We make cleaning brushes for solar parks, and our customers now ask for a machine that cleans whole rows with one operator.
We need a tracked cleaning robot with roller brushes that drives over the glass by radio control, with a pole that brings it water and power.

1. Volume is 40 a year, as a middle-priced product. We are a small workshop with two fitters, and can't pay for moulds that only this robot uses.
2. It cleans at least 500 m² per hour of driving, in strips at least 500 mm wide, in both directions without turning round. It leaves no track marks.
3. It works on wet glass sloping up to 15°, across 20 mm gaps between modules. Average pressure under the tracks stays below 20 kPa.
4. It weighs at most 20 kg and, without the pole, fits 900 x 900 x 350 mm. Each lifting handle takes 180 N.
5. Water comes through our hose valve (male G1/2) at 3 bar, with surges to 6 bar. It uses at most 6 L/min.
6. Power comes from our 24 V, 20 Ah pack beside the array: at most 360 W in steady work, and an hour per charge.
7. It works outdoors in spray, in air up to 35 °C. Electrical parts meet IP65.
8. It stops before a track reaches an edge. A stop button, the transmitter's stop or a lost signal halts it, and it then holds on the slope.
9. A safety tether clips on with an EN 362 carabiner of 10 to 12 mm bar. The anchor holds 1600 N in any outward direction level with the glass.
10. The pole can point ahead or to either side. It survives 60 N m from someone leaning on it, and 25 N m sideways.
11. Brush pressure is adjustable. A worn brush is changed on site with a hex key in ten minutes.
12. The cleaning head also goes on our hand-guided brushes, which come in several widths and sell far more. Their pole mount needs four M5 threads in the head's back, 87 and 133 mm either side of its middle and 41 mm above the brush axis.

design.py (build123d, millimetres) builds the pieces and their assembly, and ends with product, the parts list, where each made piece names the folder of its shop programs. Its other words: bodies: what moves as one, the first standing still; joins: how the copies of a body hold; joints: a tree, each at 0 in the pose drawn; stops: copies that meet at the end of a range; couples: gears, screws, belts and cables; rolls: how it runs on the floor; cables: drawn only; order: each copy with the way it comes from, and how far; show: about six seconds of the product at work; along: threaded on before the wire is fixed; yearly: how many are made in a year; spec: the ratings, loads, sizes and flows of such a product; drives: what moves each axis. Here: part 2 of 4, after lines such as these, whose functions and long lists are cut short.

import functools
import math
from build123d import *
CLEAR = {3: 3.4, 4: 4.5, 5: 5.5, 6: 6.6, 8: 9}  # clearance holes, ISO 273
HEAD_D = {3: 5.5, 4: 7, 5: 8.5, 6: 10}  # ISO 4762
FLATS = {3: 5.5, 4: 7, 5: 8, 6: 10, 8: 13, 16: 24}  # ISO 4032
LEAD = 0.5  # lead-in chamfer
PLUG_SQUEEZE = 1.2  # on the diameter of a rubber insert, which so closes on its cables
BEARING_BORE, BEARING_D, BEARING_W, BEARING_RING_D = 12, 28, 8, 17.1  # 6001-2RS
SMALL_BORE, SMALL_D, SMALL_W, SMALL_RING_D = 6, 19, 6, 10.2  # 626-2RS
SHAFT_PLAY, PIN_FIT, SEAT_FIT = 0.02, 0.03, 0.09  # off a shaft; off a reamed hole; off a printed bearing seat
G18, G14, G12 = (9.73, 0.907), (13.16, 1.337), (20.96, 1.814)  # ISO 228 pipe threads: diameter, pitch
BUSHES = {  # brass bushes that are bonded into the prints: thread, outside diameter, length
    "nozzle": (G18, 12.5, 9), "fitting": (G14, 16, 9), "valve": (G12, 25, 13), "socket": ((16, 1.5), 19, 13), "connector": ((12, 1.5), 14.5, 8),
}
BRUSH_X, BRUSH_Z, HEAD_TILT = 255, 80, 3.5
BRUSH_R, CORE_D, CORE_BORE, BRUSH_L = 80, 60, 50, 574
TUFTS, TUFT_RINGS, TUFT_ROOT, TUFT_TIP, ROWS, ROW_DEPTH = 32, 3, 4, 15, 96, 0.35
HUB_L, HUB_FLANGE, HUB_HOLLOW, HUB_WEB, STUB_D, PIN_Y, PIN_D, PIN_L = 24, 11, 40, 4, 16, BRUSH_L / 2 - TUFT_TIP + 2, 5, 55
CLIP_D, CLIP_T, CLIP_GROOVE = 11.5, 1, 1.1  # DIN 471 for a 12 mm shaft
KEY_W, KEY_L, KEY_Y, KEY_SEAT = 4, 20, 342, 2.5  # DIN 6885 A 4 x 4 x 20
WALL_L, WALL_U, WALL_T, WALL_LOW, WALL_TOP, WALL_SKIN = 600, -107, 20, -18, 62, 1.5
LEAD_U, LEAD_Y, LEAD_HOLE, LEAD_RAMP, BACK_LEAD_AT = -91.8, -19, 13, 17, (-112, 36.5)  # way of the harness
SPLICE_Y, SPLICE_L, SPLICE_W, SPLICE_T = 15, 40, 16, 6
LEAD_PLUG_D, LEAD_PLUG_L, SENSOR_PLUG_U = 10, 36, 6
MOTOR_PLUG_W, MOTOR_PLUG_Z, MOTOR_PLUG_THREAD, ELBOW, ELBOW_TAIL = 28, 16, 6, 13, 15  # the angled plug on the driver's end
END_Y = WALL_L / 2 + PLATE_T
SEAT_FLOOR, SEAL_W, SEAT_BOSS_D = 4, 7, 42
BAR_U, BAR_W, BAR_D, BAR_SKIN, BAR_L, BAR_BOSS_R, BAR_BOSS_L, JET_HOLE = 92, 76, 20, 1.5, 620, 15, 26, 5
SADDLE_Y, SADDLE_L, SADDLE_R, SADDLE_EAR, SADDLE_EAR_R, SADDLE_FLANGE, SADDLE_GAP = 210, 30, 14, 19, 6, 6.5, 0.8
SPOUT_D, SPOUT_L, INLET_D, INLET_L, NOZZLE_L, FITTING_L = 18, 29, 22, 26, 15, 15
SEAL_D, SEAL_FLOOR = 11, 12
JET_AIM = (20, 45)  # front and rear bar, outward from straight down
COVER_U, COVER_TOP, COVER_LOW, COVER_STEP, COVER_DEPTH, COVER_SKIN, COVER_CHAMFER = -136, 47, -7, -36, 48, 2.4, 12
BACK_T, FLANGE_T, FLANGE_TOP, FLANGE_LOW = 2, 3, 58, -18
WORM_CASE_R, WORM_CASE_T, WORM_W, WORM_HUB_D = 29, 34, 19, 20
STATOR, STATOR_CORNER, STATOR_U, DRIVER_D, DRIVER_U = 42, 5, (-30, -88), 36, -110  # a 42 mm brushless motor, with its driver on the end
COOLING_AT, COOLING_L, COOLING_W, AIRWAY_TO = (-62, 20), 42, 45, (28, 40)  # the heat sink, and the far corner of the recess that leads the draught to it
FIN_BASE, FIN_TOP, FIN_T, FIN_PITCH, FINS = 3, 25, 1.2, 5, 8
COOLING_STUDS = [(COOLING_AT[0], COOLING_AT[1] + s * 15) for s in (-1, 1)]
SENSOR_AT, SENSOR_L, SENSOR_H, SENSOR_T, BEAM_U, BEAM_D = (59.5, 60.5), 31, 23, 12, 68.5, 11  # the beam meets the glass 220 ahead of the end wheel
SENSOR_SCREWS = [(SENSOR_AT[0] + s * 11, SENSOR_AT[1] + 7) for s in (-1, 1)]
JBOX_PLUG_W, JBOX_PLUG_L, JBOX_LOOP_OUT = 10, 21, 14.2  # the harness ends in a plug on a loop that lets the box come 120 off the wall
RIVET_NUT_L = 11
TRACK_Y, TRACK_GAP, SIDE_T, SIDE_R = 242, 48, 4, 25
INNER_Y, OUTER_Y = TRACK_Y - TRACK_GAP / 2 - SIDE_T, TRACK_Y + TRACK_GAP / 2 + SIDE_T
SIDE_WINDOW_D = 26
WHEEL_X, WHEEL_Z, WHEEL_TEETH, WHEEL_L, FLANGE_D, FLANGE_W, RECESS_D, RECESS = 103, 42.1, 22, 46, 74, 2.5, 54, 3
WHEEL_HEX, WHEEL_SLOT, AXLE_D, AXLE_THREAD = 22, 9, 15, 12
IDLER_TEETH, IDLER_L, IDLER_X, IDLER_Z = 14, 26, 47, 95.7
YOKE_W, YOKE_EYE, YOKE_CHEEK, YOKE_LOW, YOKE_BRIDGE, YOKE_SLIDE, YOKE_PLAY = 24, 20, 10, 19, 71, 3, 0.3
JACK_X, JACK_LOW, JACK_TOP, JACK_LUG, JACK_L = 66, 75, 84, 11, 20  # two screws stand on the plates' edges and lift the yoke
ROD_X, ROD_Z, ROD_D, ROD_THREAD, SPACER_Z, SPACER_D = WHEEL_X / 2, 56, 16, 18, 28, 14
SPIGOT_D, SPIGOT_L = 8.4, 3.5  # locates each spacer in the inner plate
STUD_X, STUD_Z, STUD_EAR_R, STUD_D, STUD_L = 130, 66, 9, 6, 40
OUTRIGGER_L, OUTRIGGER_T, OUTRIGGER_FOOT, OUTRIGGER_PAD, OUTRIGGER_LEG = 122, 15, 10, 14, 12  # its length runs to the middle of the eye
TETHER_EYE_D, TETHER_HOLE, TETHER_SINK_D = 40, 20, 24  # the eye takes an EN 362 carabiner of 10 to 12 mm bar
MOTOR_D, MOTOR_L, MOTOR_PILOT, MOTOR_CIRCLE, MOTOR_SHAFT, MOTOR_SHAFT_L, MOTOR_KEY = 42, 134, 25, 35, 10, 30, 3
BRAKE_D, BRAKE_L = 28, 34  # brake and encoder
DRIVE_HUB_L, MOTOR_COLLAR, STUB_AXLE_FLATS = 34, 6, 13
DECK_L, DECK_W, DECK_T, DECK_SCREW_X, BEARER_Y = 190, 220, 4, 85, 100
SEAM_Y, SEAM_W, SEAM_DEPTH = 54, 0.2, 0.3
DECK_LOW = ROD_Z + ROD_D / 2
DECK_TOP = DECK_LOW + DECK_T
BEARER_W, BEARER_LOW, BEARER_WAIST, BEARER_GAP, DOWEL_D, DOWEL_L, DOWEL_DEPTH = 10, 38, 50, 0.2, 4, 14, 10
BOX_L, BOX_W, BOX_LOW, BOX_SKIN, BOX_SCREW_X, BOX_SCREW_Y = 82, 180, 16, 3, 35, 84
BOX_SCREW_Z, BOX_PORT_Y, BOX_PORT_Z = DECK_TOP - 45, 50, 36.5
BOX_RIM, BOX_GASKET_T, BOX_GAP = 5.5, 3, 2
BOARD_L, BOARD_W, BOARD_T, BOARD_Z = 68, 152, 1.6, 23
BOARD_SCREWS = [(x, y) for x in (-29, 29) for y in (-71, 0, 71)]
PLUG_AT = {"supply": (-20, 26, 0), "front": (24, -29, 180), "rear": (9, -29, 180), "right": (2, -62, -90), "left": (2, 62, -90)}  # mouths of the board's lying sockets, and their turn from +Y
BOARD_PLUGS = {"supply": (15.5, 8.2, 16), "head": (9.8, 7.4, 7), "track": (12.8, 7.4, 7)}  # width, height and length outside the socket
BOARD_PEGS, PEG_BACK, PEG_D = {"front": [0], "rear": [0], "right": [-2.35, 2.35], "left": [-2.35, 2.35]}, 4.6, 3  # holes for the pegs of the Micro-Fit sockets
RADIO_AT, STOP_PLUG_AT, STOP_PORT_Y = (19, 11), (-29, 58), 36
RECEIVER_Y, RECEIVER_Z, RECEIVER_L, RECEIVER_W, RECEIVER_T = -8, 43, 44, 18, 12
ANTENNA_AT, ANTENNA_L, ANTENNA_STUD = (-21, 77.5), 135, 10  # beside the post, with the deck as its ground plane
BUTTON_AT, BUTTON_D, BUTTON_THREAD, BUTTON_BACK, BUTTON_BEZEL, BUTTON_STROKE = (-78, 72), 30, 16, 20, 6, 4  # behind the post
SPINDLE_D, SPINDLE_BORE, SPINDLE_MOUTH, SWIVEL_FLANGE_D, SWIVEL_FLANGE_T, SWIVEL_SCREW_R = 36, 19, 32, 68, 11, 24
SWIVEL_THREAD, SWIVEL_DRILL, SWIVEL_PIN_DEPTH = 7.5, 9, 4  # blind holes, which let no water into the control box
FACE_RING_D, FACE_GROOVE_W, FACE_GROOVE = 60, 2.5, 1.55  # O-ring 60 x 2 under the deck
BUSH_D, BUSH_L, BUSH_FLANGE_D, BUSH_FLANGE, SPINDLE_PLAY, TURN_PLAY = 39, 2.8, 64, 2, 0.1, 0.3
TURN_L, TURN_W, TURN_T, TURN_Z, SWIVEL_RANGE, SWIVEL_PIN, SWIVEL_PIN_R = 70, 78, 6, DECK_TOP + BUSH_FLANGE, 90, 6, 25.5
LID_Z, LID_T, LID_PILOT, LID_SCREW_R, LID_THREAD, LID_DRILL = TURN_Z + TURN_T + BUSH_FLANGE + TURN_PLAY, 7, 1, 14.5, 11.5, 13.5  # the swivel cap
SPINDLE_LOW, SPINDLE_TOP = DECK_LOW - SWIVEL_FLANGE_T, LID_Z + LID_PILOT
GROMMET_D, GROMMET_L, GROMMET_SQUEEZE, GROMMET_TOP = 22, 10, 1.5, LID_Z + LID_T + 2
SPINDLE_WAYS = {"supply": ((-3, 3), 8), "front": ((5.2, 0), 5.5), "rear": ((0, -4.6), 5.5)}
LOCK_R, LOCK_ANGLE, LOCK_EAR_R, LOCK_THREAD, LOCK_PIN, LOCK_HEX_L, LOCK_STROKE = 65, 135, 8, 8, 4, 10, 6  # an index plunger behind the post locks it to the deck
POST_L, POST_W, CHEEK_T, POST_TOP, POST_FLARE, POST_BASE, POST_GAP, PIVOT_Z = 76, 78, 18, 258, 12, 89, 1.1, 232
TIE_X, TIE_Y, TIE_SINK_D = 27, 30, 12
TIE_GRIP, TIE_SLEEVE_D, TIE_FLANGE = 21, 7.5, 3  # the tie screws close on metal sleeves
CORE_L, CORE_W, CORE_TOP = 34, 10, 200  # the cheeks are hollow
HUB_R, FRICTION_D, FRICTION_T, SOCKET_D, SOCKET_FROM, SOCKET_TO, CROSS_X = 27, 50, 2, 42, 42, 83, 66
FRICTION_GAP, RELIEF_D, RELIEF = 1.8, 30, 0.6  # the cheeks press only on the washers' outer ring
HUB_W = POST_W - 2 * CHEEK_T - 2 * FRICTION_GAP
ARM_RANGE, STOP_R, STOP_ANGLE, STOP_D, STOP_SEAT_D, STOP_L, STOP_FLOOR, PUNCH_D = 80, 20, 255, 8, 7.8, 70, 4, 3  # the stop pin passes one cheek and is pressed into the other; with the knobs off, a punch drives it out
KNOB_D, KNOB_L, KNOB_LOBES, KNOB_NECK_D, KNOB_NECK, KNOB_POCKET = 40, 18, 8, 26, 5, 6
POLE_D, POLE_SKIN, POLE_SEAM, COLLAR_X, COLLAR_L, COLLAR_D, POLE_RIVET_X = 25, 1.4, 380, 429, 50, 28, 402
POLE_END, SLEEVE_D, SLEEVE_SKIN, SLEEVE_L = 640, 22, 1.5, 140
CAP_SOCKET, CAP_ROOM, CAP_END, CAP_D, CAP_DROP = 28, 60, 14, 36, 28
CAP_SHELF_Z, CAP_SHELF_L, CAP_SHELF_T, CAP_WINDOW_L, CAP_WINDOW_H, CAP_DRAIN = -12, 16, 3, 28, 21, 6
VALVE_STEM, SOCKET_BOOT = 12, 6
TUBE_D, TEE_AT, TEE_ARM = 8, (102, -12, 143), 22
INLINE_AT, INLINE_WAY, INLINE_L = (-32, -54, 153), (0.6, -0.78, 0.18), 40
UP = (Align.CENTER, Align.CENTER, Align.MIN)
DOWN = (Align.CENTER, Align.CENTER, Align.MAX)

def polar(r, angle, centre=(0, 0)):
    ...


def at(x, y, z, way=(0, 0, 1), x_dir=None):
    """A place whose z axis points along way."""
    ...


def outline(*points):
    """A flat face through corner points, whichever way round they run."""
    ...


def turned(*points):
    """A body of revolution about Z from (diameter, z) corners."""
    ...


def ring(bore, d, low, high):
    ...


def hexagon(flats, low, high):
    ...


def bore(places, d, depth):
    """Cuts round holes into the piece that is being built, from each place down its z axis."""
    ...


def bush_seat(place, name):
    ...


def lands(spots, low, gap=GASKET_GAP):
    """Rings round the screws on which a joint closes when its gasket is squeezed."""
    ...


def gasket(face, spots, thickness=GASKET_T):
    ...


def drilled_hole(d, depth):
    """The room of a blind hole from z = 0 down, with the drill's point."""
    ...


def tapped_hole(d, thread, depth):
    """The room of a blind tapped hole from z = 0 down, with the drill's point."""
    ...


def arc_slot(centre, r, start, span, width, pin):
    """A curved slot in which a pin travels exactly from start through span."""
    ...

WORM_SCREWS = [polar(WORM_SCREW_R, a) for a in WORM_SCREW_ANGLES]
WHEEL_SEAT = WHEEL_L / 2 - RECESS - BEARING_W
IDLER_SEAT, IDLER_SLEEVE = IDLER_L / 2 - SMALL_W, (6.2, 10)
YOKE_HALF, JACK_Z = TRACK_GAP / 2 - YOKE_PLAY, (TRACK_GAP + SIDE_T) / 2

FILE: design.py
def make_tensioner_yoke():
    """Y is the height above the glass. It slides on two spacers between the plates, and no bolt of the frame squeezes it."""
    lean, jack, gap = IDLER_X - ROD_X, JACK_X - ROD_X, TRACK_GAP / 2 - YOKE_CHEEK
    lug = outline((jack - JACK_LUG / 2, JACK_LOW), (jack + JACK_LUG / 2, JACK_LOW), (jack + JACK_LUG / 2, JACK_TOP), (jack - JACK_LUG / 2, JACK_TOP))
    with BuildPart() as p:
        with BuildSketch():
            add(outline((-YOKE_W / 2, YOKE_LOW), (YOKE_W / 2, YOKE_LOW), (YOKE_W / 2, YOKE_BRIDGE - 12), (jack + JACK_LUG / 2, YOKE_BRIDGE - 2), (jack + JACK_LUG / 2, JACK_TOP), (lean + YOKE_EYE / 2, JACK_TOP),
                        (lean + YOKE_EYE / 2, IDLER_Z), (lean - YOKE_EYE / 2, IDLER_Z), (lean - YOKE_EYE / 2, YOKE_BRIDGE - 6), (-YOKE_W / 2, ROD_Z)))
            with Locations((lean, IDLER_Z)):
                Circle(YOKE_EYE / 2)
            for z, travel in ((ROD_Z, YOKE_SLIDE), (YOKE_LOW, SPACER_Z + YOKE_SLIDE - YOKE_LOW)):
                with Locations((0, z)):
                    SlotCenterToCenter(2 * travel, SPACER_D + YOKE_PLAY, rotation=90, mode=Mode.SUBTRACT)
        extrude(amount=YOKE_HALF, both=True)
        extrude(lug, JACK_Z + JACK_LUG / 2, both=True)
        with Locations((0, YOKE_BRIDGE)):
            Box(2 * YOKE_W, IDLER_Z, 2 * gap, align=(Align.CENTER, Align.MIN, Align.CENTER), mode=Mode.SUBTRACT)
        with Locations((lean, IDLER_Z)):
            for s in (-1, 1):
                add(turned((0, s * IDLER_L / 2), (SMALL_RING_D - 0.6, s * IDLER_L / 2), (SMALL_RING_D + 1.6, s * gap), (0, s * gap)))
        bore([Pos(lean, IDLER_Z, YOKE_HALF)], 6.2, TRACK_GAP)
        jacks = [at(jack, JACK_LOW, s * JACK_Z, (0, -1, 0)) for s in (-1, 1)]
        bore(jacks, 5, 6)
        bore(jacks, CLEAR[4], JACK_TOP - JACK_LOW)
    return p.part


TIE_BOLTS = [(s * ROD_X, z) for s in (-1, 1) for z in (ROD_Z, SPACER_Z)]
MOTOR_SCREWS = [polar(MOTOR_CIRCLE / 2, a) for a in (45, 135, 225, 315)]


def make_outer_track_plate():
    with BuildPart() as p:
        with BuildSketch():
            with Locations((0, WHEEL_Z)):
                SlotCenterToCenter(2 * WHEEL_X, 2 * SIDE_R)
            with Locations(*TIE_BOLTS, *[(k * WHEEL_X, WHEEL_Z) for k in (-1, 0, 1)]):
                Circle(CLEAR[6] / 2, mode=Mode.SUBTRACT)
        extrude(amount=SIDE_T)
    return p.part


def make_inner_track_plate():
    with BuildPart() as p:
        with BuildSketch():
            with Locations((0, WHEEL_Z)):
                SlotCenterToCenter(2 * WHEEL_X, 2 * SIDE_R)
            for s in (-1, 1):  # ears with plain, sharp-edged holes, into which the studs clinch from either face
                add(outline((s * (WHEEL_X - 10), WHEEL_Z + SIDE_R), (s * STUD_X, STUD_Z + STUD_EAR_R), (s * (STUD_X + STUD_EAR_R), STUD_Z), (s * (WHEEL_X + SIDE_R), WHEEL_Z), (s * WHEEL_X, WHEEL_Z)))
                with Locations((s * STUD_X, STUD_Z)):
                    Circle(STUD_EAR_R)
                    Circle(STUD_D / 2, mode=Mode.SUBTRACT)
            with Locations((-WHEEL_X, WHEEL_Z), (0, WHEEL_Z)):
                Circle(CLEAR[6] / 2, mode=Mode.SUBTRACT)
            with Locations(*TIE_BOLTS):
                Circle(SPIGOT_D / 2 + 0.1, mode=Mode.SUBTRACT)
            with Locations(*[(s * ROD_X / 2, WHEEL_Z) for s in (-1, 1)]):  # lightening holes behind the middle wheel
                Circle(SIDE_WINDOW_D / 2, mode=Mode.SUBTRACT)
            with Locations((WHEEL_X, WHEEL_Z)):
                Circle(MOTOR_PILOT / 2 + 0.1, mode=Mode.SUBTRACT)
                with Locations(*MOTOR_SCREWS):
                    Circle(CLEAR[4] / 2, mode=Mode.SUBTRACT)
        extrude(amount=SIDE_T)
    return p.part


def make_tether_outrigger():
    """The tether's anchor: two legs and the eye in one piece. The eye lies outside the track and the motor covers, so that rope, hose and cable touch neither; the screws pull on the cross rods"""
    heel, toe = ROD_X - OUTRIGGER_PAD / 2, ROD_X + OUTRIGGER_PAD / 2
    leg = [(0, OUTRIGGER_L), (heel - OUTRIGGER_LEG, OUTRIGGER_FOOT), (heel - OUTRIGGER_LEG, 0), (toe, 0), (toe, OUTRIGGER_FOOT), (heel, OUTRIGGER_FOOT), (OUTRIGGER_LEG, OUTRIGGER_L)]
    with BuildPart() as p:
        with BuildSketch() as s:
            with Locations((0, OUTRIGGER_L)):
                Circle(TETHER_EYE_D / 2)
            add([outline(*[(k * x, y) for x, y in leg]) for k in (-1, 1)])
            fillet([v for v in s.vertices() if v.Y < OUTRIGGER_L - TETHER_HOLE / 2], 2)
        extrude(amount=OUTRIGGER_T / 2, both=True)
        bore([at(k * ROD_X, OUTRIGGER_FOOT, 0, (0, 1, 0)) for k in (-1, 1)], CLEAR[6], OUTRIGGER_FOOT)
        with Locations(*[at(0, OUTRIGGER_L, k * OUTRIGGER_T / 2, (0, 0, k)) for k in (-1, 1)]):
            CounterSinkHole(TETHER_HOLE / 2, TETHER_SINK_D / 2, counter_sink_angle=90)
    return p.part


AXLE_DRILL, COLLAR_W = AXLE_THREAD + 4, TRACK_GAP / 2 - WHEEL_SEAT - BEARING_W


def make_wheel_axle():
    half, seat, shoulder = TRACK_GAP / 2, BEARING_BORE - SHAFT_PLAY, WHEEL_SEAT - 0.1
    side = [(0, half), (seat - 2 * LEAD, half), (seat, half - LEAD), (seat, shoulder), (AXLE_D, shoulder)]
    with BuildPart() as p:
        add(turned(*side, *[(d, -z) for d, z in side[::-1]]))
        with Locations(at(0, 0, half), at(0, 0, -half, (0, 0, -1))):
            add(tapped_hole(6, AXLE_THREAD, AXLE_DRILL), mode=Mode.SUBTRACT)
    return p.part


def make_axle_collar():
    """Keeps a wheel's bearing off the plate."""
    with BuildPart() as p:
        add(ring(BEARING_BORE + 0.1, AXLE_D, 0, COLLAR_W - 0.1))
    return p.part


STUB_AXLE_L = TRACK_GAP / 2 - WHEEL_SEAT


def make_stub_axle():
    """Carries the outer end of the driven wheel; z = 0 lies on the plate. A spanner holds its flats while it is screwed to the loose plate."""
    seat = BEARING_BORE - SHAFT_PLAY
    with BuildPart() as p:
        add(turned((6, 0), (AXLE_D, 0), (AXLE_D, COLLAR_W), (seat, COLLAR_W), (seat, STUB_AXLE_L - LEAD), (seat - 2 * LEAD, STUB_AXLE_L), (6, STUB_AXLE_L)))
        Box(2 * AXLE_D, STUB_AXLE_FLATS, 2 * STUB_AXLE_L, mode=Mode.INTERSECT)
    return p.part


KEYWAY_TO = MOTOR_SHAFT / 2 + 1.4  # DIN 6885 for a 10 mm shaft
HUB_NOSE, HUB_RELIEF_D = 0.3, 19  # the hub stops the wheel on its bearing's outer ring, and clears the inner one


def make_drive_hub():
    end = DRIVE_HUB_L - HUB_NOSE
    with BuildPart() as p:
        add(hexagon(WHEEL_HEX, 0, end))
        add(turned((0, 0), (MOTOR_SHAFT + 2 * LEAD, 0), (MOTOR_SHAFT, LEAD), (MOTOR_SHAFT, end - (HUB_RELIEF_D - MOTOR_SHAFT) / 2), (HUB_RELIEF_D, end), (0, end)), mode=Mode.SUBTRACT)
        Box(KEYWAY_TO, MOTOR_KEY, DRIVE_HUB_L, align=(Align.MIN, Align.CENTER, Align.MIN), mode=Mode.SUBTRACT)
    return p.part


def make_track_spacer():
    half = TRACK_GAP / 2
    with BuildPart() as p:
        add(turned((CLEAR[6], half), (SPACER_D, half), (SPACER_D, -half), (SPIGOT_D, -half), (SPIGOT_D, 0.3 - half - SPIGOT_L), (SPIGOT_D - 0.6, -half - SPIGOT_L), (CLEAR[6], -half - SPIGOT_L)))
    return p.part


def make_tensioner_sleeve():
    with BuildPart() as p:
        add(ring(*IDLER_SLEEVE, -IDLER_SEAT, IDLER_SEAT))
    return p.part


# ---------------------------------------------------------------- carriage
ROD_DRILL = ROD_THREAD + 4


def make_cross_rod():
    with BuildPart() as p:
        Cylinder(ROD_D / 2, 2 * INNER_Y)
        with Locations(at(0, 0, INNER_Y), at(0, 0, -INNER_Y, (0, 0, -1))):
            add(tapped_hole(6, ROD_THREAD, ROD_DRILL), mode=Mode.SUBTRACT)
        with Locations(at(0, -ROD_D / 2, BEARER_Y, (0, -1, 0))):  # a dowel locates the rod in a bearer
            add(drilled_hole(DOWEL_D - PIN_FIT, DOWEL_DEPTH), mode=Mode.SUBTRACT)
    return p.part


DECK_SCREWS = [(sx * DECK_SCREW_X, sy * BEARER_Y) for sy in (-1, 1) for sx in (-1, 1)]
BOX_SCREWS = [(sx * BOX_SCREW_X, sy * BOX_SCREW_Y) for sx in (-1, 1) for sy in (-1, 1)]
BOX_PORTS = [at(BOX_L / 2, s * BOX_PORT_Y, BOX_PORT_Z, (1, 0, 0), (0, 1, 0)) for s in (-1, 1)] + [at(-BOX_L / 2, y, BOX_PORT_Z, (-1, 0, 0), (0, 1, 0)) for y in (0, STOP_PORT_Y)]
SWIVEL_SCREWS = [polar(SWIVEL_SCREW_R, a) for a in (45, 135, 225, 315)]
LID_SCREWS = [polar(LID_SCREW_R, a) for a in (45, 135, 225, 315)]
SWIVEL_PIN_AT = (-SWIVEL_PIN_R, 0)
LOCK_AT, LOCK_HOLE = polar(LOCK_R, LOCK_ANGLE), LOCK_PIN + 0.3
LOCK_HOLES = [polar(LOCK_R, LOCK_ANGLE + k * SWIVEL_RANGE) for k in (-1, 0, 1)]  # all outside the control box
SINK_D = 9  # ISO 10642 M4


def make_deck():
    with BuildPart() as p:
        with BuildSketch():
            RectangleRounded(DECK_L, DECK_W, 8)
        extrude(amount=-DECK_T)
        for spots, d in ((DECK_SCREWS, CLEAR[5]), (BOX_SCREWS, 4), ([(0, 0)], SPINDLE_D + 0.2), ([SWIVEL_PIN_AT], SWIVEL_PIN - PIN_FIT),
                         (LOCK_HOLES, LOCK_HOLE), ([ANTENNA_AT], 6.2), ([BUTTON_AT], BUTTON_THREAD + 0.2)):
            bore([Pos(*spot) for spot in spots], d, DECK_T)
        with Locations(*SWIVEL_SCREWS):
            CounterSinkHole(CLEAR[4] / 2, SINK_D / 2, counter_sink_angle=90)
        with GridLocations(0, 2 * SEAM_Y, 1, 2):  # the seams of the top are engraved
            Box(DECK_L, SEAM_W, SEAM_DEPTH, align=DOWN, mode=Mode.SUBTRACT)
    return p.part


BEARER_TOP = DECK_LOW - BEARER_GAP


def bearer_outline():
    end, hook = DECK_SCREW_X + 7, ROD_D / 2 + 4
    side = [(end, BEARER_TOP), (end, BEARER_WAIST + 5), (ROD_X + hook, BEARER_LOW), (ROD_X - hook, BEARER_LOW), (ROD_X - hook - 9, BEARER_WAIST)]
    with BuildSketch() as s:
        add(outline(*side, *[(-x, z) for x, z in side[::-1]]))
        with Locations(*[(k * ROD_X, ROD_Z + ROD_D / 2 + 0.1) for k in (-1, 1)]):
            SlotCenterToCenter(ROD_D, ROD_D + 0.2, rotation=90, mode=Mode.SUBTRACT)
    return s.sketch


def make_deck_bearer():
    """Draws both rods up against the deck; Y is the height above the glass"""
    with BuildPart() as p:
        extrude(bearer_outline(), BEARER_W / 2, both=True)
        bore([at(s * DECK_SCREW_X, BEARER_TOP, 0, (0, 1, 0)) for s in (-1, 1)], 5, BEARER_TOP - BEARER_LOW)
        bore([at(s * ROD_X, ROD_Z, 0, (0, 1, 0)) for s in (-1, 1)], DOWEL_D + 0.2, ROD_Z - BEARER_LOW)
    return p.part


def box_rim(width):
    with BuildSketch() as s:
        RectangleRounded(BOX_L, BOX_W, 6)
        with BuildSketch(mode=Mode.PRIVATE) as room:
            Rectangle(BOX_L - 2 * width, BOX_W - 2 * width)
            with Locations(*BOX_SCREWS):
                RectangleRounded(12, 12, 4, mode=Mode.SUBTRACT)
        add(room.sketch, mode=Mode.SUBTRACT)
        with Locations(*BOX_SCREWS):
            Circle(CLEAR[4] / 2, mode=Mode.SUBTRACT)
    return s.sketch


def make_control_box():
    """The deck is its lid"""
    floor, top = BOX_LOW + BOX_SKIN, DECK_LOW - BOX_GAP
    with BuildPart() as p:
        with BuildSketch(Plane.XY.offset(BOX_LOW)):
            RectangleRounded(BOX_L, BOX_W, 6)
        extrude(amount=BOX_SKIN)
        extrude(Pos(0, 0, floor) * box_rim(BOX_SKIN), top - floor)
        extrude(Pos(0, 0, top) * box_rim(BOX_RIM), -BOX_SKIN)
        with Locations(*[(x, y, floor) for x, y in BOARD_SCREWS]):
            Cylinder(4, BOARD_Z - floor, align=UP)
        bore([Pos(x, y, BOARD_Z) for x, y in BOARD_SCREWS], 4, 5.5)
        bore([Pos(x, y, BOX_SCREW_Z) for x, y in BOX_SCREWS], HEAD_D[4] + 1, BOX_SCREW_Z - BOX_LOW)
        bore(BOX_PORTS, 12.3, BOX_SKIN)
        lands(BOX_SCREWS, top, BOX_GAP)
    return p.part


def make_box_gasket():
    return gasket(box_rim(BOX_RIM), BOX_SCREWS, BOX_GASKET_T)


def make_control_board():
    with BuildPart() as p:
        with BuildSketch():
            Rectangle(BOARD_L, BOARD_W)
            with Locations(*BOARD_SCREWS):
                Circle(1.6, mode=Mode.SUBTRACT)
            for name, pegs in BOARD_PEGS.items():
                x, y, turn = PLUG_AT[name]
                with Locations(*[Pos(x, y) * Rot(0, 0, turn) * Pos(peg, -PEG_BACK) for peg in pegs]):
                    Circle(PEG_D / 2, mode=Mode.SUBTRACT)
        extrude(amount=BOARD_T)
    return p.part


def make_swivel_spindle():
    """Its flange is screwed under the deck; its top is the stuffing box of the leads, and its bore flares for their bends."""
    flare, floor = (SPINDLE_MOUTH - SPINDLE_BORE) / 2, SPINDLE_TOP - GROMMET_L
    with BuildPart() as p:
        add(turned((SPINDLE_MOUTH, SPINDLE_LOW), (SWIVEL_FLANGE_D, SPINDLE_LOW), (SWIVEL_FLANGE_D, DECK_LOW), (SPINDLE_D, DECK_LOW), (SPINDLE_D, SPINDLE_TOP - 0.3), (SPINDLE_D - 0.6, SPINDLE_TOP),
                   (GROMMET_D + 0.6, SPINDLE_TOP), (GROMMET_D, SPINDLE_TOP - 0.3), (GROMMET_D, floor), (SPINDLE_BORE, floor), (SPINDLE_BORE, SPINDLE_LOW + flare)))
        add(ring(FACE_RING_D, FACE_RING_D + 2 * FACE_GROOVE_W, DECK_LOW - FACE_GROOVE, DECK_LOW), mode=Mode.SUBTRACT)
        with Locations(*[(x, y, DECK_LOW) for x, y in SWIVEL_SCREWS]):
            add(tapped_hole(4, SWIVEL_THREAD, SWIVEL_DRILL), mode=Mode.SUBTRACT)
        with Locations(*[(x, y, SPINDLE_TOP) for x, y in LID_SCREWS]):
            add(tapped_hole(4, LID_THREAD, LID_DRILL), mode=Mode.SUBTRACT)
        with Locations((*SWIVEL_PIN_AT, DECK_LOW)):
            add(drilled_hole(SWIVEL_PIN, SWIVEL_PIN_DEPTH), mode=Mode.SUBTRACT)
    return p.part


BUSH_BORE = SPINDLE_D + SPINDLE_PLAY


def make_swivel_bush():
    """The stop pin keeps it from turning."""
    with BuildPart() as p:
        add(turned((BUSH_BORE, -BUSH_L), (BUSH_D - 0.6, -BUSH_L), (BUSH_D, 0.3 - BUSH_L), (BUSH_D, 0), (BUSH_FLANGE_D, 0), (BUSH_FLANGE_D, BUSH_FLANGE), (BUSH_BORE, BUSH_FLANGE)))
        bore([Pos(*SWIVEL_PIN_AT, BUSH_FLANGE)], SWIVEL_PIN + 0.2, BUSH_FLANGE)
    return p.part


def make_swivel_cap():
    """Holds the plate down, carries the stop pin's upper end and squeezes the grommet."""
    with BuildPart() as p:
        add(turned((BUSH_BORE, 0), (BUSH_FLANGE_D, 0), (BUSH_FLANGE_D, LID_T), (SPINDLE_BORE, LID_T), (SPINDLE_BORE, LID_PILOT), (BUSH_BORE, LID_PILOT)))
        bore([Pos(*spot, LID_T) for spot in LID_SCREWS], CLEAR[4], LID_T)
        bore([Pos(*SWIVEL_PIN_AT, LID_T)], SWIVEL_PIN + 0.2, LID_T)
    return p.part


TIE_SCREWS = [(sx * TIE_X, sy * TIE_Y) for sx in (-1, 1) for sy in (-1, 1)]


def swivel_outline(play=0):
    with BuildSketch() as s:
        RectangleRounded(TURN_L + play, TURN_W + play, 8)
        SlotCenterPoint(Vector(LOCK_AT) / 2, LOCK_AT, 2 * LOCK_EAR_R + play)
    return s.sketch


def make_swivel_plate():
    with BuildPart() as p:
        with BuildSketch():
            add(swivel_outline())
            with Locations(LOCK_AT):
                Circle(LOCK_THREAD / 2, mode=Mode.SUBTRACT)
            Circle((BUSH_D + TURN_PLAY) / 2, mode=Mode.SUBTRACT)
            add(arc_slot((0, 0), SWIVEL_PIN_R, 180 - SWIVEL_RANGE, 2 * SWIVEL_RANGE, SWIVEL_PIN + 0.8, SWIVEL_PIN), mode=Mode.SUBTRACT)
            with Locations(*TIE_SCREWS):
                Circle(2.5, mode=Mode.SUBTRACT)
        extrude(amount=TURN_T)
    return p.part


# ---------------------------------------------------------------- post and arm
STOP_AT = polar(STOP_R, STOP_ANGLE, (0, PIVOT_Z))
TIE_Z = TURN_Z + TURN_T + TIE_GRIP


def make_post():
    low, seat, crown = DECK_TOP + POST_GAP, TURN_Z + TURN_T, POST_TOP - POST_L / 2
    with BuildPart() as bevelled:
        with BuildSketch(Plane.XZ) as side:
            add(outline((-POST_L / 2, low), (POST_L / 2, low), (POST_L / 2, crown), (-POST_L / 2, crown)))
            with Locations((0, crown)):
                Circle(POST_L / 2)
        extrude(amount=POST_W / 2, both=True)
        chamfer([e for e in bevelled.edges() if abs(e.center().Y) > POST_W / 2 - 0.1 and e.center().Z > low + 1], 3)
    with BuildPart() as p:
        extrude(side.sketch, POST_W / 2, both=True)
        bore([Pos(x, y, POST_TOP) for x, y in TIE_SCREWS], TIE_SINK_D, POST_TOP - TIE_Z)
        fillet(p.edges().filter_by(GeomType.BSPLINE), 0.5)  # no feather edge where the bores leave the crown
        add(bevelled.part, mode=Mode.INTERSECT)
        with Locations((0, 0, POST_BASE)):
            Box(POST_L, POST_W - 2 * CHEEK_T, POST_TOP, align=UP, mode=Mode.SUBTRACT)
        with Locations((0, 0, low)):
            Box(POST_L + 2 * POST_FLARE, POST_W + 2 * POST_FLARE, 1.5, align=UP)
        with BuildSketch(Plane.XY.offset(low + 1.5)):
            Rectangle(POST_L + 2 * POST_FLARE, POST_W + 2 * POST_FLARE)
        with BuildSketch(Plane.XY.offset(low + 1.5 + POST_FLARE)):
            Rectangle(POST_L - 6, POST_W - 6)
        loft(ruled=True)
        with BuildSketch(Plane.XY.offset(seat)):  # seat of the swivel plate and room for the swivel cap
            add(swivel_outline(0.6))
        extrude(amount=low - seat, mode=Mode.SUBTRACT)
        with Locations(Pos(*polar(LOCK_R - LOCK_EAR_R - 2, LOCK_ANGLE), low) * Rot(0, 0, LOCK_ANGLE)):  # the foot's far corner makes way for the plunger
            Box(POST_L, POST_W, 2 * POST_FLARE, align=(Align.MIN, Align.CENTER, Align.MIN), mode=Mode.SUBTRACT)
        bore([Pos(0, 0, LID_Z + LID_T + 1)], BUSH_FLANGE_D + 1.5, LID_Z + LID_T + 1 - seat)
        bore([Pos(0, 0, POST_BASE)], 2 * LID_SCREW_R + HEAD_D[4] + 3, POST_BASE - seat)
        with BuildSketch(Plane.YZ):
            with GridLocations(2 * TIE_Y, 0, 2, 1):
                add(outline((-CORE_W / 2, seat), (CORE_W / 2, seat), (CORE_W / 2, CORE_TOP - CORE_W), (0, CORE_TOP), (-CORE_W / 2, CORE_TOP - CORE_W)))
        extrude(amount=CORE_L / 2, both=True, mode=Mode.SUBTRACT)
        bore([Pos(x, y, POST_TOP) for x, y in TIE_SCREWS], TIE_SLEEVE_D + 0.3, POST_TOP - seat)
        bore([at(0, POST_W / 2, PIVOT_Z, (0, 1, 0))], 8.3, POST_W)
        bore([at(0, s * (POST_W / 2 - CHEEK_T), PIVOT_Z, (0, -s, 0)) for s in (-1, 1)], RELIEF_D, RELIEF)
        for d, depth in ((STOP_D + 0.2, CHEEK_T), (STOP_SEAT_D, POST_W - STOP_FLOOR), (PUNCH_D, POST_W)):
            bore([at(STOP_AT[0], POST_W / 2, STOP_AT[1], (0, 1, 0))], d, depth)
    return p.part


TIE_FLANGE_D = TIE_SINK_D - 0.5

def make_tie_sleeve():
    """Stands on the swivel plate and takes the tie screw's preload; its flange holds the post down."""
    with BuildPart() as p:
        add(turned((CLEAR[5], -TIE_GRIP), (TIE_SLEEVE_D, -TIE_GRIP), (TIE_SLEEVE_D, 0), (TIE_FLANGE_D, 0), (TIE_FLANGE_D, TIE_FLANGE), (CLEAR[5], TIE_FLANGE)))
    return p.part


CHANNEL_W, CHANNEL_R = 22, 26


def make_arm_hub():
    """About the pivot; the socket points along X."""
    with BuildPart() as p:
        Cylinder(HUB_R, HUB_W, rotation=(90, 0, 0))
        with Locations(at(0, 0, 0, (1, 0, 0))):
            add(turned((0, 0), (SOCKET_D, 0), (SOCKET_D, SOCKET_TO - 2), (SOCKET_D - 4, SOCKET_TO), (0, SOCKET_TO)))
        fillet([e for e in p.edges().filter_by(GeomType.CIRCLE) if e.arc_center.X > SOCKET_FROM], 3)
        Box(4 * SOCKET_TO, HUB_W, 4 * HUB_R, mode=Mode.INTERSECT)
        with Locations(at(0, 0, 0, (1, 0, 0))):
            add(turned((0, SOCKET_FROM), (POLE_D + 0.3, SOCKET_FROM), (POLE_D + 0.3, SOCKET_TO - 1), (POLE_D + 2.3, SOCKET_TO), (0, SOCKET_TO)), mode=Mode.SUBTRACT)
        with BuildSketch(Plane.XZ):  # way of the tube and the cable
            with Locations((SOCKET_FROM, -CHANNEL_R)):
                Circle(CHANNEL_R + 7)
                Circle(CHANNEL_R - 8, mode=Mode.SUBTRACT)
                Rectangle(2 * CHANNEL_R, 4 * CHANNEL_R, align=(Align.MAX, Align.CENTER), mode=Mode.INTERSECT)
            add(outline((SOCKET_FROM - CHANNEL_R, -8), (3, -HUB_R - 1), (SOCKET_FROM - CHANNEL_R, -HUB_R - 1)))  # eases their way when the pole is raised
        extrude(amount=CHANNEL_W / 2, both=True, mode=Mode.SUBTRACT)
        with BuildSketch(Plane.XZ.offset(-HUB_W / 2)):  # slot of the stop pin
            add(arc_slot((0, 0), STOP_R, STOP_ANGLE - ARM_RANGE, ARM_RANGE, STOP_D + 0.8, STOP_D))
        extrude(amount=HUB_W, mode=Mode.SUBTRACT)
        bore([at(0, HUB_W / 2, 0, (0, 1, 0))], 8.3, HUB_W)
        bore([Pos(CROSS_X, 0, SOCKET_D)], CLEAR[5], 2 * SOCKET_D)
        bore([at(CROSS_X, 0, -CROSS_SEAT), at(CROSS_X, 0, CROSS_SEAT + 1, (0, 0, -1))], 14, 10)
    return p.part


CROSS_SEAT = SOCKET_D / 2 - 2


def make_friction_washer():
    """Its notch lies round the stop pin."""
    with BuildPart() as p:
        with BuildSketch():
            Circle(FRICTION_D / 2)
            Circle(8.4 / 2, mode=Mode.SUBTRACT)
            SlotCenterPoint((FRICTION_D / 2, 0), (STOP_R, 0), STOP_D + 0.8, mode=Mode.SUBTRACT)
        extrude(amount=FRICTION_T)
    return p.part


def make_star_knob():
    with BuildPart() as p:
        with BuildSketch(Plane.XY.offset(KNOB_NECK)) as s:
            Circle(KNOB_D / 2)
            with PolarLocations(KNOB_D / 2 + 3.5, KNOB_LOBES):
                Circle(7, mode=Mode.SUBTRACT)
            fillet(s.vertices(), 2.2)
        extrude(amount=KNOB_L - KNOB_NECK)
        chamfer(p.edges().group_by(Axis.Z)[-1], 1.5)
        Cylinder(KNOB_NECK_D / 2, KNOB_NECK, align=UP)
        add(hexagon(FLATS[8] + 0.1, KNOB_L - KNOB_POCKET, KNOB_L), mode=Mode.SUBTRACT)
        bore([Pos(0, 0, KNOB_L)], 8.3, KNOB_L)
    return p.part


def pole(d, skin, start, end):
    with BuildPart() as p:
        with BuildSketch(Plane.YZ.offset(start)):
            Circle(d / 2)
            Circle(d / 2 - skin, mode=Mode.SUBTRACT)
        extrude(amount=end - start)
    return p.part


RIVET_HOLE, CAP_SCREW_X = 4.1, POLE_END - CAP_SOCKET / 2


def make_arm_tube():
    with BuildPart() as p:
        add(pole(POLE_D, POLE_SKIN, SOCKET_FROM, POLE_SEAM))
        bore([Pos(CROSS_X, 0, POLE_D)], CLEAR[5], 2 * POLE_D)
    return p.part


def make_arm_sleeve():
    with BuildPart() as p:
        add(pole(SLEEVE_D, SLEEVE_SKIN, POLE_SEAM - SLEEVE_L / 2, POLE_SEAM + SLEEVE_L / 2))
        bore([at(POLE_RIVET_X, 0, 0, (0, -1, 0))], RIVET_HOLE, POLE_D)
    return p.part


def make_arm_extension():
    with BuildPart() as p:
        add(pole(POLE_D, POLE_SKIN, POLE_SEAM, POLE_END))
        bore([at(POLE_RIVET_X, 0, 0, (0, -1, 0))], RIVET_HOLE, POLE_D)
        bore([Pos(CAP_SCREW_X, 0, POLE_D)], CLEAR[5], 2 * POLE_D)
    return p.part


def make_arm_collar():
    with BuildPart() as p:
        add(turned((POLE_D + 0.8, 0), (COLLAR_D, 0), (COLLAR_D, 8), (COLLAR_D - 0.6, 8.5), (COLLAR_D, 9), (COLLAR_D, COLLAR_L), (POLE_D + 0.2, COLLAR_L), (POLE_D + 0.2, 0.3)))
    return p.part


CAP_FACE, CAP_SEAT = CAP_ROOM + CAP_END, CAP_D / 2 - 1
CAP_PORTS = {"valve": at(CAP_FACE, 0, 0, (1, 0, 0), (0, 0, 1)), "socket": at(CAP_FACE, 0, -CAP_DROP, (1, 0, 0), (0, 1, 0))}


def make_arm_end_cap():
    """X = 0 at the pole's end: the water inlet lies in line, the supply socket under it"""
    with BuildPart() as p:
        with Locations(at(-CAP_SOCKET, 0, 0, (1, 0, 0))):
            Cylinder(CAP_D / 2, CAP_SOCKET, align=UP)
        for inset, stations, mode in ((0, (0, CAP_ROOM - 10, CAP_FACE), Mode.ADD), (CAP_D / 2 - POLE_D / 2 + POLE_SKIN, (0, CAP_ROOM - 10, CAP_ROOM), Mode.SUBTRACT)):
            for x, drop in zip(stations, (1, CAP_DROP, CAP_DROP)):
                with BuildSketch(Plane.YZ.offset(x)):
                    with Locations((0, -drop / 2)):
                        SlotCenterToCenter(drop, CAP_D - 2 * inset, rotation=90)
            loft(ruled=True, mode=mode)
        with Locations((CAP_ROOM, 0, CAP_SHELF_Z)):  # a shelf sheds what the water joint weeps
            Box(CAP_SHELF_L, POLE_D, CAP_SHELF_T, align=(Align.MAX, Align.CENTER, Align.MAX))
        with BuildSketch(Plane.XZ):  # it leaves by the windows through which fingers reach the collet
            with Locations((CAP_ROOM - 1, CAP_SHELF_Z)):
                RectangleRounded(CAP_WINDOW_L, CAP_WINDOW_H, 5, align=(Align.MAX, Align.MIN))
        extrude(amount=CAP_D, both=True, mode=Mode.SUBTRACT)
        with BuildSketch(Plane.XY.offset(-CAP_DROP)):  # drain at the lowest point
            with Locations((CAP_ROOM - CAP_SHELF_L / 2, 0)):
                SlotOverall(CAP_SHELF_L - 1, CAP_DRAIN)
        extrude(amount=-CAP_D, mode=Mode.SUBTRACT)
        bore([at(-CAP_SOCKET, 0, 0, (-1, 0, 0))], POLE_D + 0.3, CAP_SOCKET)
        for name, place in CAP_PORTS.items():
            bush_seat(place, name)
            bore([place], BUSHES[name][0][0] + 0.6, CAP_END)
        bore([Pos(CAP_SCREW_X - POLE_END, 0, CAP_D)], CLEAR[5], 2 * CAP_D)
        bore([at(CAP_SCREW_X - POLE_END, 0, -CAP_SEAT), at(CAP_SCREW_X - POLE_END, 0, CAP_SEAT, (0, 0, -1))], 11, 10)
    return p.part


# ---------------------------------------------------------------- bought parts
def shank(d, length):
    return [(d, 0), (d, -length + 0.12 * d), (0.76 * d, -length), (0, -length)]


def make_cap_screw(d, length):
    with BuildPart() as p:
        add(turned((0, d), (HEAD_D[d] * 0.9, d), (HEAD_D[d], 0.9 * d), (HEAD_D[d], 0), *shank(d, length)))
        add(hexagon({3: 2.5, 4: 3, 5: 4, 6: 5}[d], 0.45 * d, d), mode=Mode.SUBTRACT)
    return p.part


def make_button_screw(d, length):
    head, high = 1.9 * d, 0.55 * d
    with BuildPart() as p:
        add(turned((0, high), (0.5 * head, high), (0.78 * head, 0.7 * high), (head, 0.15 * high), (head, 0), *shank(d, length)))
        add(hexagon(0.6 * d, 0.3 * high, high), mode=Mode.SUBTRACT)
    return p.part


def make_countersunk_screw(d, length):
    with BuildPart() as p:
        add(turned((0, 0), (2.24 * d, 0), (d, -0.62 * d), *shank(d, length)[1:]))
        add(hexagon(0.62 * d, -0.44 * d, 0), mode=Mode.SUBTRACT)
    return p.part


def make_hex_bolt(d, length):
    with BuildPart() as p:
        add(hexagon(FLATS[d], 0, {6: 4, 8: 5.3}[d]))
        add(turned((0, 0), *shank(d, length)))
    return p.part


def make_set_screw(d, length):
    with BuildPart() as p:
        add(turned((0, 0), *shank(d, length)))
        add(hexagon(d / 2, -0.55 * d, 0), mode=Mode.SUBTRACT)
    return p.part


def make_nut(d, high, collar=0):
    with BuildPart() as p:
        add(hexagon(FLATS[d], 0, high))
        if collar:
            add(turned((0, high), (0.94 * FLATS[d], high), (0.8 * FLATS[d], high + collar), (0, high + collar)))
        bore([Pos(0, 0, high + collar)], d, high + collar)
    return p.part


def make_dowel(d, length):
    return turned((0, 0), (0.8 * d, 0), (d, 0.1 * d), (d, length - 0.1 * d), (0.8 * d, length), (0, length))


def make_stud(d, length):
    return turned((0, 0), *[(across, -z) for across, z in shank(d, length)])


def make_o_ring(inner, cord):
    with BuildPart() as p:
        Torus((inner + cord) / 2, cord / 2)
    return p.part


def make_rivet_nut(d):
    """Set flush, with the bulb behind the wall."""
    return turned((d, 0), (d + 2, 0), (d + 2, -WALL_SKIN), (d + 3.4, -WALL_SKIN), (d + 3.4, -WALL_SKIN - 1.5), (d + 2, -WALL_SKIN - 2), (d + 2, -RIVET_NUT_L), (d, -RIVET_NUT_L))


def make_bush(name):
    (d, pitch), outside, length = BUSHES[name]
    return ring(d, outside, -length, 0)


def make_blind_rivet():
    return turned((1.8, 1), (5, 0.8), (7, 0), (4, 0), (4, -3.3), (5.4, -3.5), (5.4, -4.2), (4, -4.5), (1.8, -4.5))


def make_brush_roller():
    """Tufts on a tube: they stand apart at the ends and close up to rows between."""
    root, tip, step = CORE_D / 2 - 1, math.sqrt(BRUSH_R**2 - (TUFT_TIP / 2) ** 2), TUFT_TIP - 2
    dense = BRUSH_L / 2 - TUFT_RINGS * step
    with BuildPart() as tuft:
        for z, d in ((root, TUFT_ROOT), (tip, TUFT_TIP - 2.5)):
            with BuildSketch(Plane.YZ.offset(z)):
                RegularPolygon(d / 2, 6)
        loft(ruled=True)
    with BuildPart() as p:
        Cylinder(CORE_D / 2, BRUSH_L)
        with BuildSketch():
            add(outline(*[polar(BRUSH_R - k % 2 * ROW_DEPTH, k * 180 / ROWS) for k in range(2 * ROWS)]))
        extrude(amount=dense, both=True)
        add([Pos(0, 0, s * (dense + (n + 0.5) * step)) * Rot(0, 0, (k + n / 2) * 360 / TUFTS) * tuft.part for s in (-1, 1) for n in range(TUFT_RINGS) for k in range(TUFTS)])
        bore([Pos(0, 0, BRUSH_L / 2)], CORE_BORE, BRUSH_L)
        bore([at(BRUSH_R, 0, s * PIN_Y, (1, 0, 0)) for s in (-1, 1)], PIN_D - PIN_FIT, 2 * BRUSH_R)
    return p.part


@functools.cache
def make_brush_motor_right():
    """Worm gear case, worm housing, stator and driver, in the end plate's frame."""
    middle = BACK_T + STATOR / 2
    with BuildPart() as p:
        add(turned((0, BACK_T), (2 * WORM_CASE_R, BACK_T), (2 * WORM_CASE_R, BACK_T + WORM_CASE_T - 1), (2 * WORM_CASE_R - 2, BACK_T + WORM_CASE_T), (0, BACK_T + WORM_CASE_T)))
        with Locations(at(0, WORM_W, middle, (1, 0, 0))):
            add(turned((0, 18), (20, 18), (24, 14), (24, STATOR_U[0]), (DRIVER_D, STATOR_U[0]), (DRIVER_D, DRIVER_U + 2), (DRIVER_D - 4, DRIVER_U), (0, DRIVER_U)))
        with BuildSketch(Plane.YZ.offset(STATOR_U[1])) as s:
            with Locations((WORM_W, middle)):
                Rectangle(STATOR, STATOR)
            chamfer(s.vertices(), STATOR_CORNER)
        extrude(amount=STATOR_U[0] - STATOR_U[1])
        bore([Pos(0, 0, BACK_T + WORM_CASE_T)], WORM_HUB_D + 0.2, WORM_CASE_T)
        bore([Pos(*spot, BACK_T + WORM_CASE_T) for spot in WORM_SCREWS], CLEAR[4], WORM_CASE_T)
        bore([Pos(*spot, BACK_T + WORM_CASE_T) for spot in WORM_SCREWS], HEAD_D[4] + 0.6, WORM_SCREW_SINK)
        bore([at(DRIVER_U, MOTOR_PLUG_W, MOTOR_PLUG_Z, (-1, 0, 0))], 8, MOTOR_PLUG_THREAD + 2)
    return p.part


WORM_SCREW_SINK = 3


def make_brush_motor_left():
    return mirror(make_brush_motor_right(), Plane.XY)


def make_brush_motor_output():
    with BuildPart() as p:
        add(ring(BEARING_BORE, WORM_HUB_D, BACK_T, BACK_T + WORM_CASE_T))
        Box(BEARING_BORE / 2 + 1.8, KEY_W, COVER_DEPTH, align=(Align.MIN, Align.CENTER, Align.MIN), mode=Mode.SUBTRACT)
    return p.part


def make_heat_sink():
    """The fins run along Y; the nuts lie in the wide gap between them."""
    with BuildPart() as p:
        Box(COOLING_L, COOLING_W, FIN_BASE, align=UP)
        with Locations(*[(s * ((COOLING_L - FIN_T) / 2 - k * FIN_PITCH), 0) for s in (-1, 1) for k in range(FINS // 2)]):
            Box(FIN_T, COOLING_W, FIN_TOP, align=UP)
        bore([Pos(0, w - COOLING_AT[1], FIN_BASE) for u, w in COOLING_STUDS], CLEAR[3], FIN_BASE)
    return p.part


def make_key():
    with BuildPart() as p:
        with BuildSketch(Plane.YZ.offset(BEARING_BORE / 2 - KEY_SEAT)):
            SlotOverall(KEY_L, KEY_W, rotation=90)
        extrude(amount=KEY_W)
    return p.part


def make_track_motor():
    """Planetary gear, motor, brake and encoder; the face lies on z = 0."""
    with BuildPart() as p:
        add(turned((0, -MOTOR_L), (BRAKE_D, -MOTOR_L), (BRAKE_D, BRAKE_L - MOTOR_L), (MOTOR_D, BRAKE_L - MOTOR_L), (MOTOR_D, -38), (MOTOR_D - 1, -38), (MOTOR_D - 1, -36), (MOTOR_D, -36), (MOTOR_D, 0), (MOTOR_PILOT, 0), (MOTOR_PILOT, 2), (14.2, 2), (14.2, -10), (0, -10)))
        bore([Pos(*spot) for spot in MOTOR_SCREWS], 4, 9)
    return p.part


def make_track_motor_shaft():
    with BuildPart() as p:
        add(turned((0, -9.8), (14, -9.8), (14, MOTOR_COLLAR), (MOTOR_SHAFT - SHAFT_PLAY, MOTOR_COLLAR), (MOTOR_SHAFT - SHAFT_PLAY, MOTOR_SHAFT_L), (0, MOTOR_SHAFT_L)))
        with Locations((0, 0, MOTOR_COLLAR + 2)):
            Box(KEYWAY_TO - 0.2, MOTOR_KEY - SHAFT_PLAY, 20, align=(Align.MIN, Align.CENTER, Align.MIN))
    return p.part


def make_shaft_seal():
    return turned((STUB_D, 0), (STUB_D + 3, 0), (STUB_D + 3, SEAL_W - 2), (BEARING_D - 3, SEAL_W - 2), (BEARING_D - 3, 0), (BEARING_D, 0), (BEARING_D, SEAL_W), (STUB_D, SEAL_W))


def make_saddle_seal():
    with BuildPart() as p:
        add(ring(JET_HOLE + 0.6, SEAL_D - 0.4, BAR_D / 4, SEAL_FLOOR))
        Cylinder(BAR_D / 2 - 0.4, SADDLE_L, rotation=(90, 0, 0), mode=Mode.SUBTRACT)
    return p.part


def make_nozzle():
    with BuildPart() as p:
        add(hexagon(12, 0, 5))
        add(turned((0, -8), (G18[0], -8), (G18[0], 0), (12, 0), (12, 5), (11, NOZZLE_L - 1), (9, NOZZLE_L), (0, NOZZLE_L)))
        add(turned((0, -8), (5, -8), (5, NOZZLE_L - 5), (1.2, NOZZLE_L - 3), (1.2, NOZZLE_L), (0, NOZZLE_L)), mode=Mode.SUBTRACT)
        with Locations((0, 0, NOZZLE_L)):
            Box(1.6, 14, 3, mode=Mode.SUBTRACT)
    return p.part


def make_push_in_fitting():
    with BuildPart() as p:
        add(hexagon(15, 0, 7))
        add(turned((0, -8), (G14[0], -8), (G14[0], 0), (14, 0), (14, FITTING_L - 3), (11, FITTING_L - 3), (11, FITTING_L - 1.5), (14, FITTING_L - 1.5), (14, FITTING_L), (0, FITTING_L)))
        add(turned((0, -8), (6, -8), (6, 0), (TUBE_D + 0.2, 0), (TUBE_D + 0.2, FITTING_L), (0, FITTING_L)), mode=Mode.SUBTRACT)
    return p.part


def make_water_tee():
    arm = [(0, 0), (12, 0), (12, 6), (15, 7), (15, TEE_ARM - 3), (11, TEE_ARM - 3), (11, TEE_ARM - 1.5), (14, TEE_ARM - 1.5), (14, TEE_ARM), (0, TEE_ARM)]
    ways = [at(0, 0, 0, way) for way in ((0, 0, 1), (0, 0, -1), (-1, 0, 0))]
    with BuildPart() as p:
        Box(13, 13, 13)
        with Locations(*ways):
            add(turned(*arm))
        bore([way * Pos(0, 0, TEE_ARM) for way in ways], TUBE_D + 0.2, 16)
        bore([way * Pos(0, 0, TEE_ARM) for way in ways], 6, TEE_ARM + 2)
    return p.part


CONNECTOR_L = 28


def make_connector():
    with BuildPart() as p:
        add(hexagon(15, 0, 3))
        add(turned((0, -7), (12, -7), (12, 0), (12, 5), (14.5, 5), (14.5, 12), (11, 13), (11, 22), (9, 23), (9, CONNECTOR_L), (0, CONNECTOR_L)))
    return p.part


def make_inline_plug():
    return turned((0, 0), (10, 0), (10, 5), (15, 7), (15, 15), (19, 16), (19, 25), (15, 26), (15, 33), (10, 35), (10, INLINE_L), (0, INLINE_L))


def make_harness_splice():
    with BuildPart() as p:
        with BuildSketch(Plane.XZ):
            RectangleRounded(SPLICE_T, SPLICE_W, 2)
        extrude(amount=SPLICE_L / 2, both=True)
    return p.part


def make_junction_plug():
    """Both halves, mated, along X."""
    width, height, length = BOARD_PLUGS["head"]
    with BuildPart() as p:
        Box(JBOX_PLUG_L, width, height)
        with Locations((0, width / 2, 0)):
            Box(2 * length, 3, 3)
    return p.part


def make_edge_sensor():
    """X is u and Z is w; its transducer looks down."""
    with BuildPart() as p:
        Box(SENSOR_L, SENSOR_T, SENSOR_H)
        with Locations((BEAM_U - SENSOR_AT[0], 0, -SENSOR_H / 2)):
            Cylinder(BEAM_D / 2, 1, align=DOWN)
        bore([at(u - SENSOR_AT[0], SENSOR_T / 2, w - SENSOR_AT[1], (0, 1, 0)) for u, w in SENSOR_SCREWS], CLEAR[3], SENSOR_T)
    return p.part


def make_lead_plug():
    side = [(0, LEAD_PLUG_L / 2), (6.5, LEAD_PLUG_L / 2), (LEAD_PLUG_D, LEAD_PLUG_L / 2 - 7), (LEAD_PLUG_D, 0.4), (LEAD_PLUG_D - 1, 0.4)]
    return turned(*side, *[(d, -z) for d, z in side[::-1]])


def make_motor_plug():
    with BuildPart() as p:
        with BuildLine(Plane.XZ) as way:
            FilletPolyline((0, 0), (0, ELBOW), (ELBOW_TAIL, ELBOW), radius=LEAD_PLUG_D / 2)
        with BuildSketch() as s:
            Circle(LEAD_PLUG_D / 2 - 1)
        sweep(s.sketch, way.wire())
        add(turned((0, -MOTOR_PLUG_THREAD), (8, -MOTOR_PLUG_THREAD), (8, 0), (LEAD_PLUG_D, 0), (LEAD_PLUG_D, 7), (0, 7)))
    return p.part


def make_board_plug(kind):
    """What stands out of its socket, along Y."""
    width, height, length = BOARD_PLUGS[kind]
    with BuildPart() as p:
        Box(width, length, height, align=(Align.CENTER, Align.MIN, Align.MIN))
        chamfer(p.edges().filter_by(Axis.Y).group_by(Axis.X)[0], 1.5)
    return p.part


def make_gland_nut():
    with BuildPart() as p:
        add(hexagon(15, 0, 3))
        bore([Pos(0, 0, 3)], 12, 3)
    return p.part


def make_vent():
    with BuildPart() as p:
        add(hexagon(17, 0, 4))
        add(turned((0, -8), (12, -8), (12, 0), (15, 0), (15, 6), (0, 6)))
    return p.part


def make_circlip():
    with BuildPart() as p:
        add(ring(CLIP_D, 15.5, 0, CLIP_T))
        Box(STUB_D, 2, CLIP_T, align=(Align.MIN, Align.CENTER, Align.MIN), mode=Mode.SUBTRACT)
    return p.part


def make_spindle_grommet():
    """Seals the leads where nothing turns, and stands proud so that no water lies on it. It is slit to each hole so that the plugs needn't pass"""
    floor, shoulder, tight = SPINDLE_TOP - GROMMET_L, SPINDLE_TOP + GROMMET_SQUEEZE, GROMMET_D + PLUG_SQUEEZE
    with BuildPart() as p:
        add(turned((0, floor), (tight, floor), (tight, shoulder), (SPINDLE_BORE, shoulder), (SPINDLE_BORE, GROMMET_TOP), (0, GROMMET_TOP)))
        for place, d in SPINDLE_WAYS.values():
            bore([Pos(*place, GROMMET_TOP)], d, GROMMET_TOP - floor)
    return p.part


def make_lead_grommet(skin, d):
    """It is slit to its hole, and goes on when the lead lies in place"""
    lip, neck = LEAD_HOLE + 2, LEAD_HOLE + PLUG_SQUEEZE
    return turned((d, 1), (lip, 1), (lip, 0), (neck, 0), (neck, -skin), (lip, -skin), (LEAD_HOLE - 1, -skin - 1.5), (d, -skin - 1.5))


def make_receiver():
    with BuildPart() as p:
        Box(RECEIVER_T, RECEIVER_L, RECEIVER_W, align=(Align.MIN, Align.CENTER, Align.CENTER))
    return p.part


def make_antenna():
    return turned((0, -ANTENNA_STUD), (6, -ANTENNA_STUD), (6, 0), (10, 0), (10, 14), (7, 22), (5, ANTENNA_L - 1), (3, ANTENNA_L), (0, ANTENNA_L))


def make_stop_switch():
    return turned((0, -BUTTON_BACK), (14, -BUTTON_BACK), (14, -14), (BUTTON_THREAD, -14), (BUTTON_THREAD, 0), (24, 0), (22, BUTTON_BEZEL), (10.1, BUTTON_BEZEL), (10.1, -BUTTON_STROKE), (0, -BUTTON_STROKE))


def make_stop_button():
    under = BUTTON_BEZEL + BUTTON_STROKE
    with BuildPart() as p:
        add(turned((0, 0), (10, 0), (10, under), (BUTTON_D, under), (BUTTON_D, under + 11), (0, under + 11)))
        fillet(p.edges().filter_by(GeomType.CIRCLE).sort_by(Axis.Z)[-1], 5)
    return p.part


def make_lock_body():
    with BuildPart() as p:
        add(hexagon(10, 0, LOCK_HEX_L))
        Cylinder(LOCK_THREAD / 2, TURN_T, align=DOWN)
        bore([Pos(0, 0, LOCK_HEX_L)], LOCK_PIN + 0.05, LOCK_HEX_L + TURN_T)
    return p.part


def make_lock_pin():
    tip, knob = DECK_LOW + 0.5 - TURN_Z - TURN_T, LOCK_HEX_L
    return turned((0, tip), (LOCK_PIN - 1, tip), (LOCK_PIN, tip + 0.5), (LOCK_PIN, knob), (10, knob), (10, knob + 7), (16, knob + 10), (16, knob + 13), (13, knob + 14), (0, knob + 14))


def make_inlet_valve():
    with BuildPart() as p:
        add(hexagon(24, 0, 10))
        add(turned((0, -CAP_END - VALVE_STEM), (14, -CAP_END - VALVE_STEM), (14, -CAP_END), (G12[0], -CAP_END), (G12[0], 0), (22, 0), (22, 10), (26, 12), (26, 34), (22, 36),
                   (22, 46), (16, 46), (16, 52), (19, 53), (16, 58), (16, 68), (0, 68)))
        with Locations(at(0, 0, 23, (1, 0, 0))):
            Cylinder(5, 18, align=UP)
        with Locations((20, 0, 33)):
            Box(4, 11, 34)
        bore([Pos(0, 0, 68)], TUBE_D + 0.2, 68 + CAP_END + VALVE_STEM)
    return p.part


def make_supply_socket():
    """Its lead is moulded in, so that nothing live lies open behind it."""
    with BuildPart() as p:
        add(hexagon(22, 0, 4))
        add(turned((0, -CAP_END - SOCKET_BOOT), (11, -CAP_END - SOCKET_BOOT), (14, -CAP_END), (16, -CAP_END), (16, 0), (20, 0), (20, 18), (15, 18), (15, 7), (0, 7)))
        with GridLocations(7, 0, 2, 1):
            Cylinder(1.5, 15, align=UP)
    return p.part


# ---------------------------------------------------------------- places
SIDES = (-1, 1)  # right, left
HEADS = [Rot(0, 0, turn) * Pos(BRUSH_X, 0, BRUSH_Z) * Rot(0, -HEAD_TILT, 0) for turn in (0, 180)]  # front, rear
UPRIGHT = Rot(90, 0, 0)  # stands a flat piece up across Y
BARS = [head * Pos(BAR_U, 0, BAR_W) * Rot(0, -aim, 0) for head, aim in zip(HEADS, JET_AIM)]
ARM = Pos(0, 0, PIVOT_Z)
END_CAP = ARM * Pos(POLE_END, 0, 0)


def on_heads(*places):
    return [head * place for head in HEADS for place in places]


def on_ends(spots, depth, way=1, turn=0):
    """Places at both ends of both heads, depth outside the end plate's face; way -1 points them inward."""
    return on_heads(*[at(u, s * (END_Y + depth), w, (0, s * way, 0), (polar(1, turn)[0], 0, polar(1, turn)[1])) for s in SIDES for u, w in spots])


def on_walls(spots, out=0):
    return on_heads(*[at(WALL_U - out, y, w, (-1, 0, 0), (0, -1, 0)) for y, w in spots])


def on_bars(*places):
    return [bar * place for bar in BARS for place in places]


def on_tracks(spots, y, way=1, turn=0):
    """Places on both tracks, y from the middle; way -1 points them inward."""
    return [at(x, s * y, z, (0, s * way, 0), (polar(1, turn)[0], 0, polar(1, turn)[1])) for s in SIDES for x, z in spots]


def radial(y, r, angle):
    """Places that point away from the spray bar at both sides."""
    u, w = polar(r, angle, (BAR_U, BAR_W))
    return on_heads(*[at(u, s * y, w, (u - BAR_U, 0, w - BAR_W)) for s in SIDES])


def end_piece(side):
    return on_heads(Pos(0, side * END_Y, 0) * UPRIGHT)


AXIS = [(0, 0)]
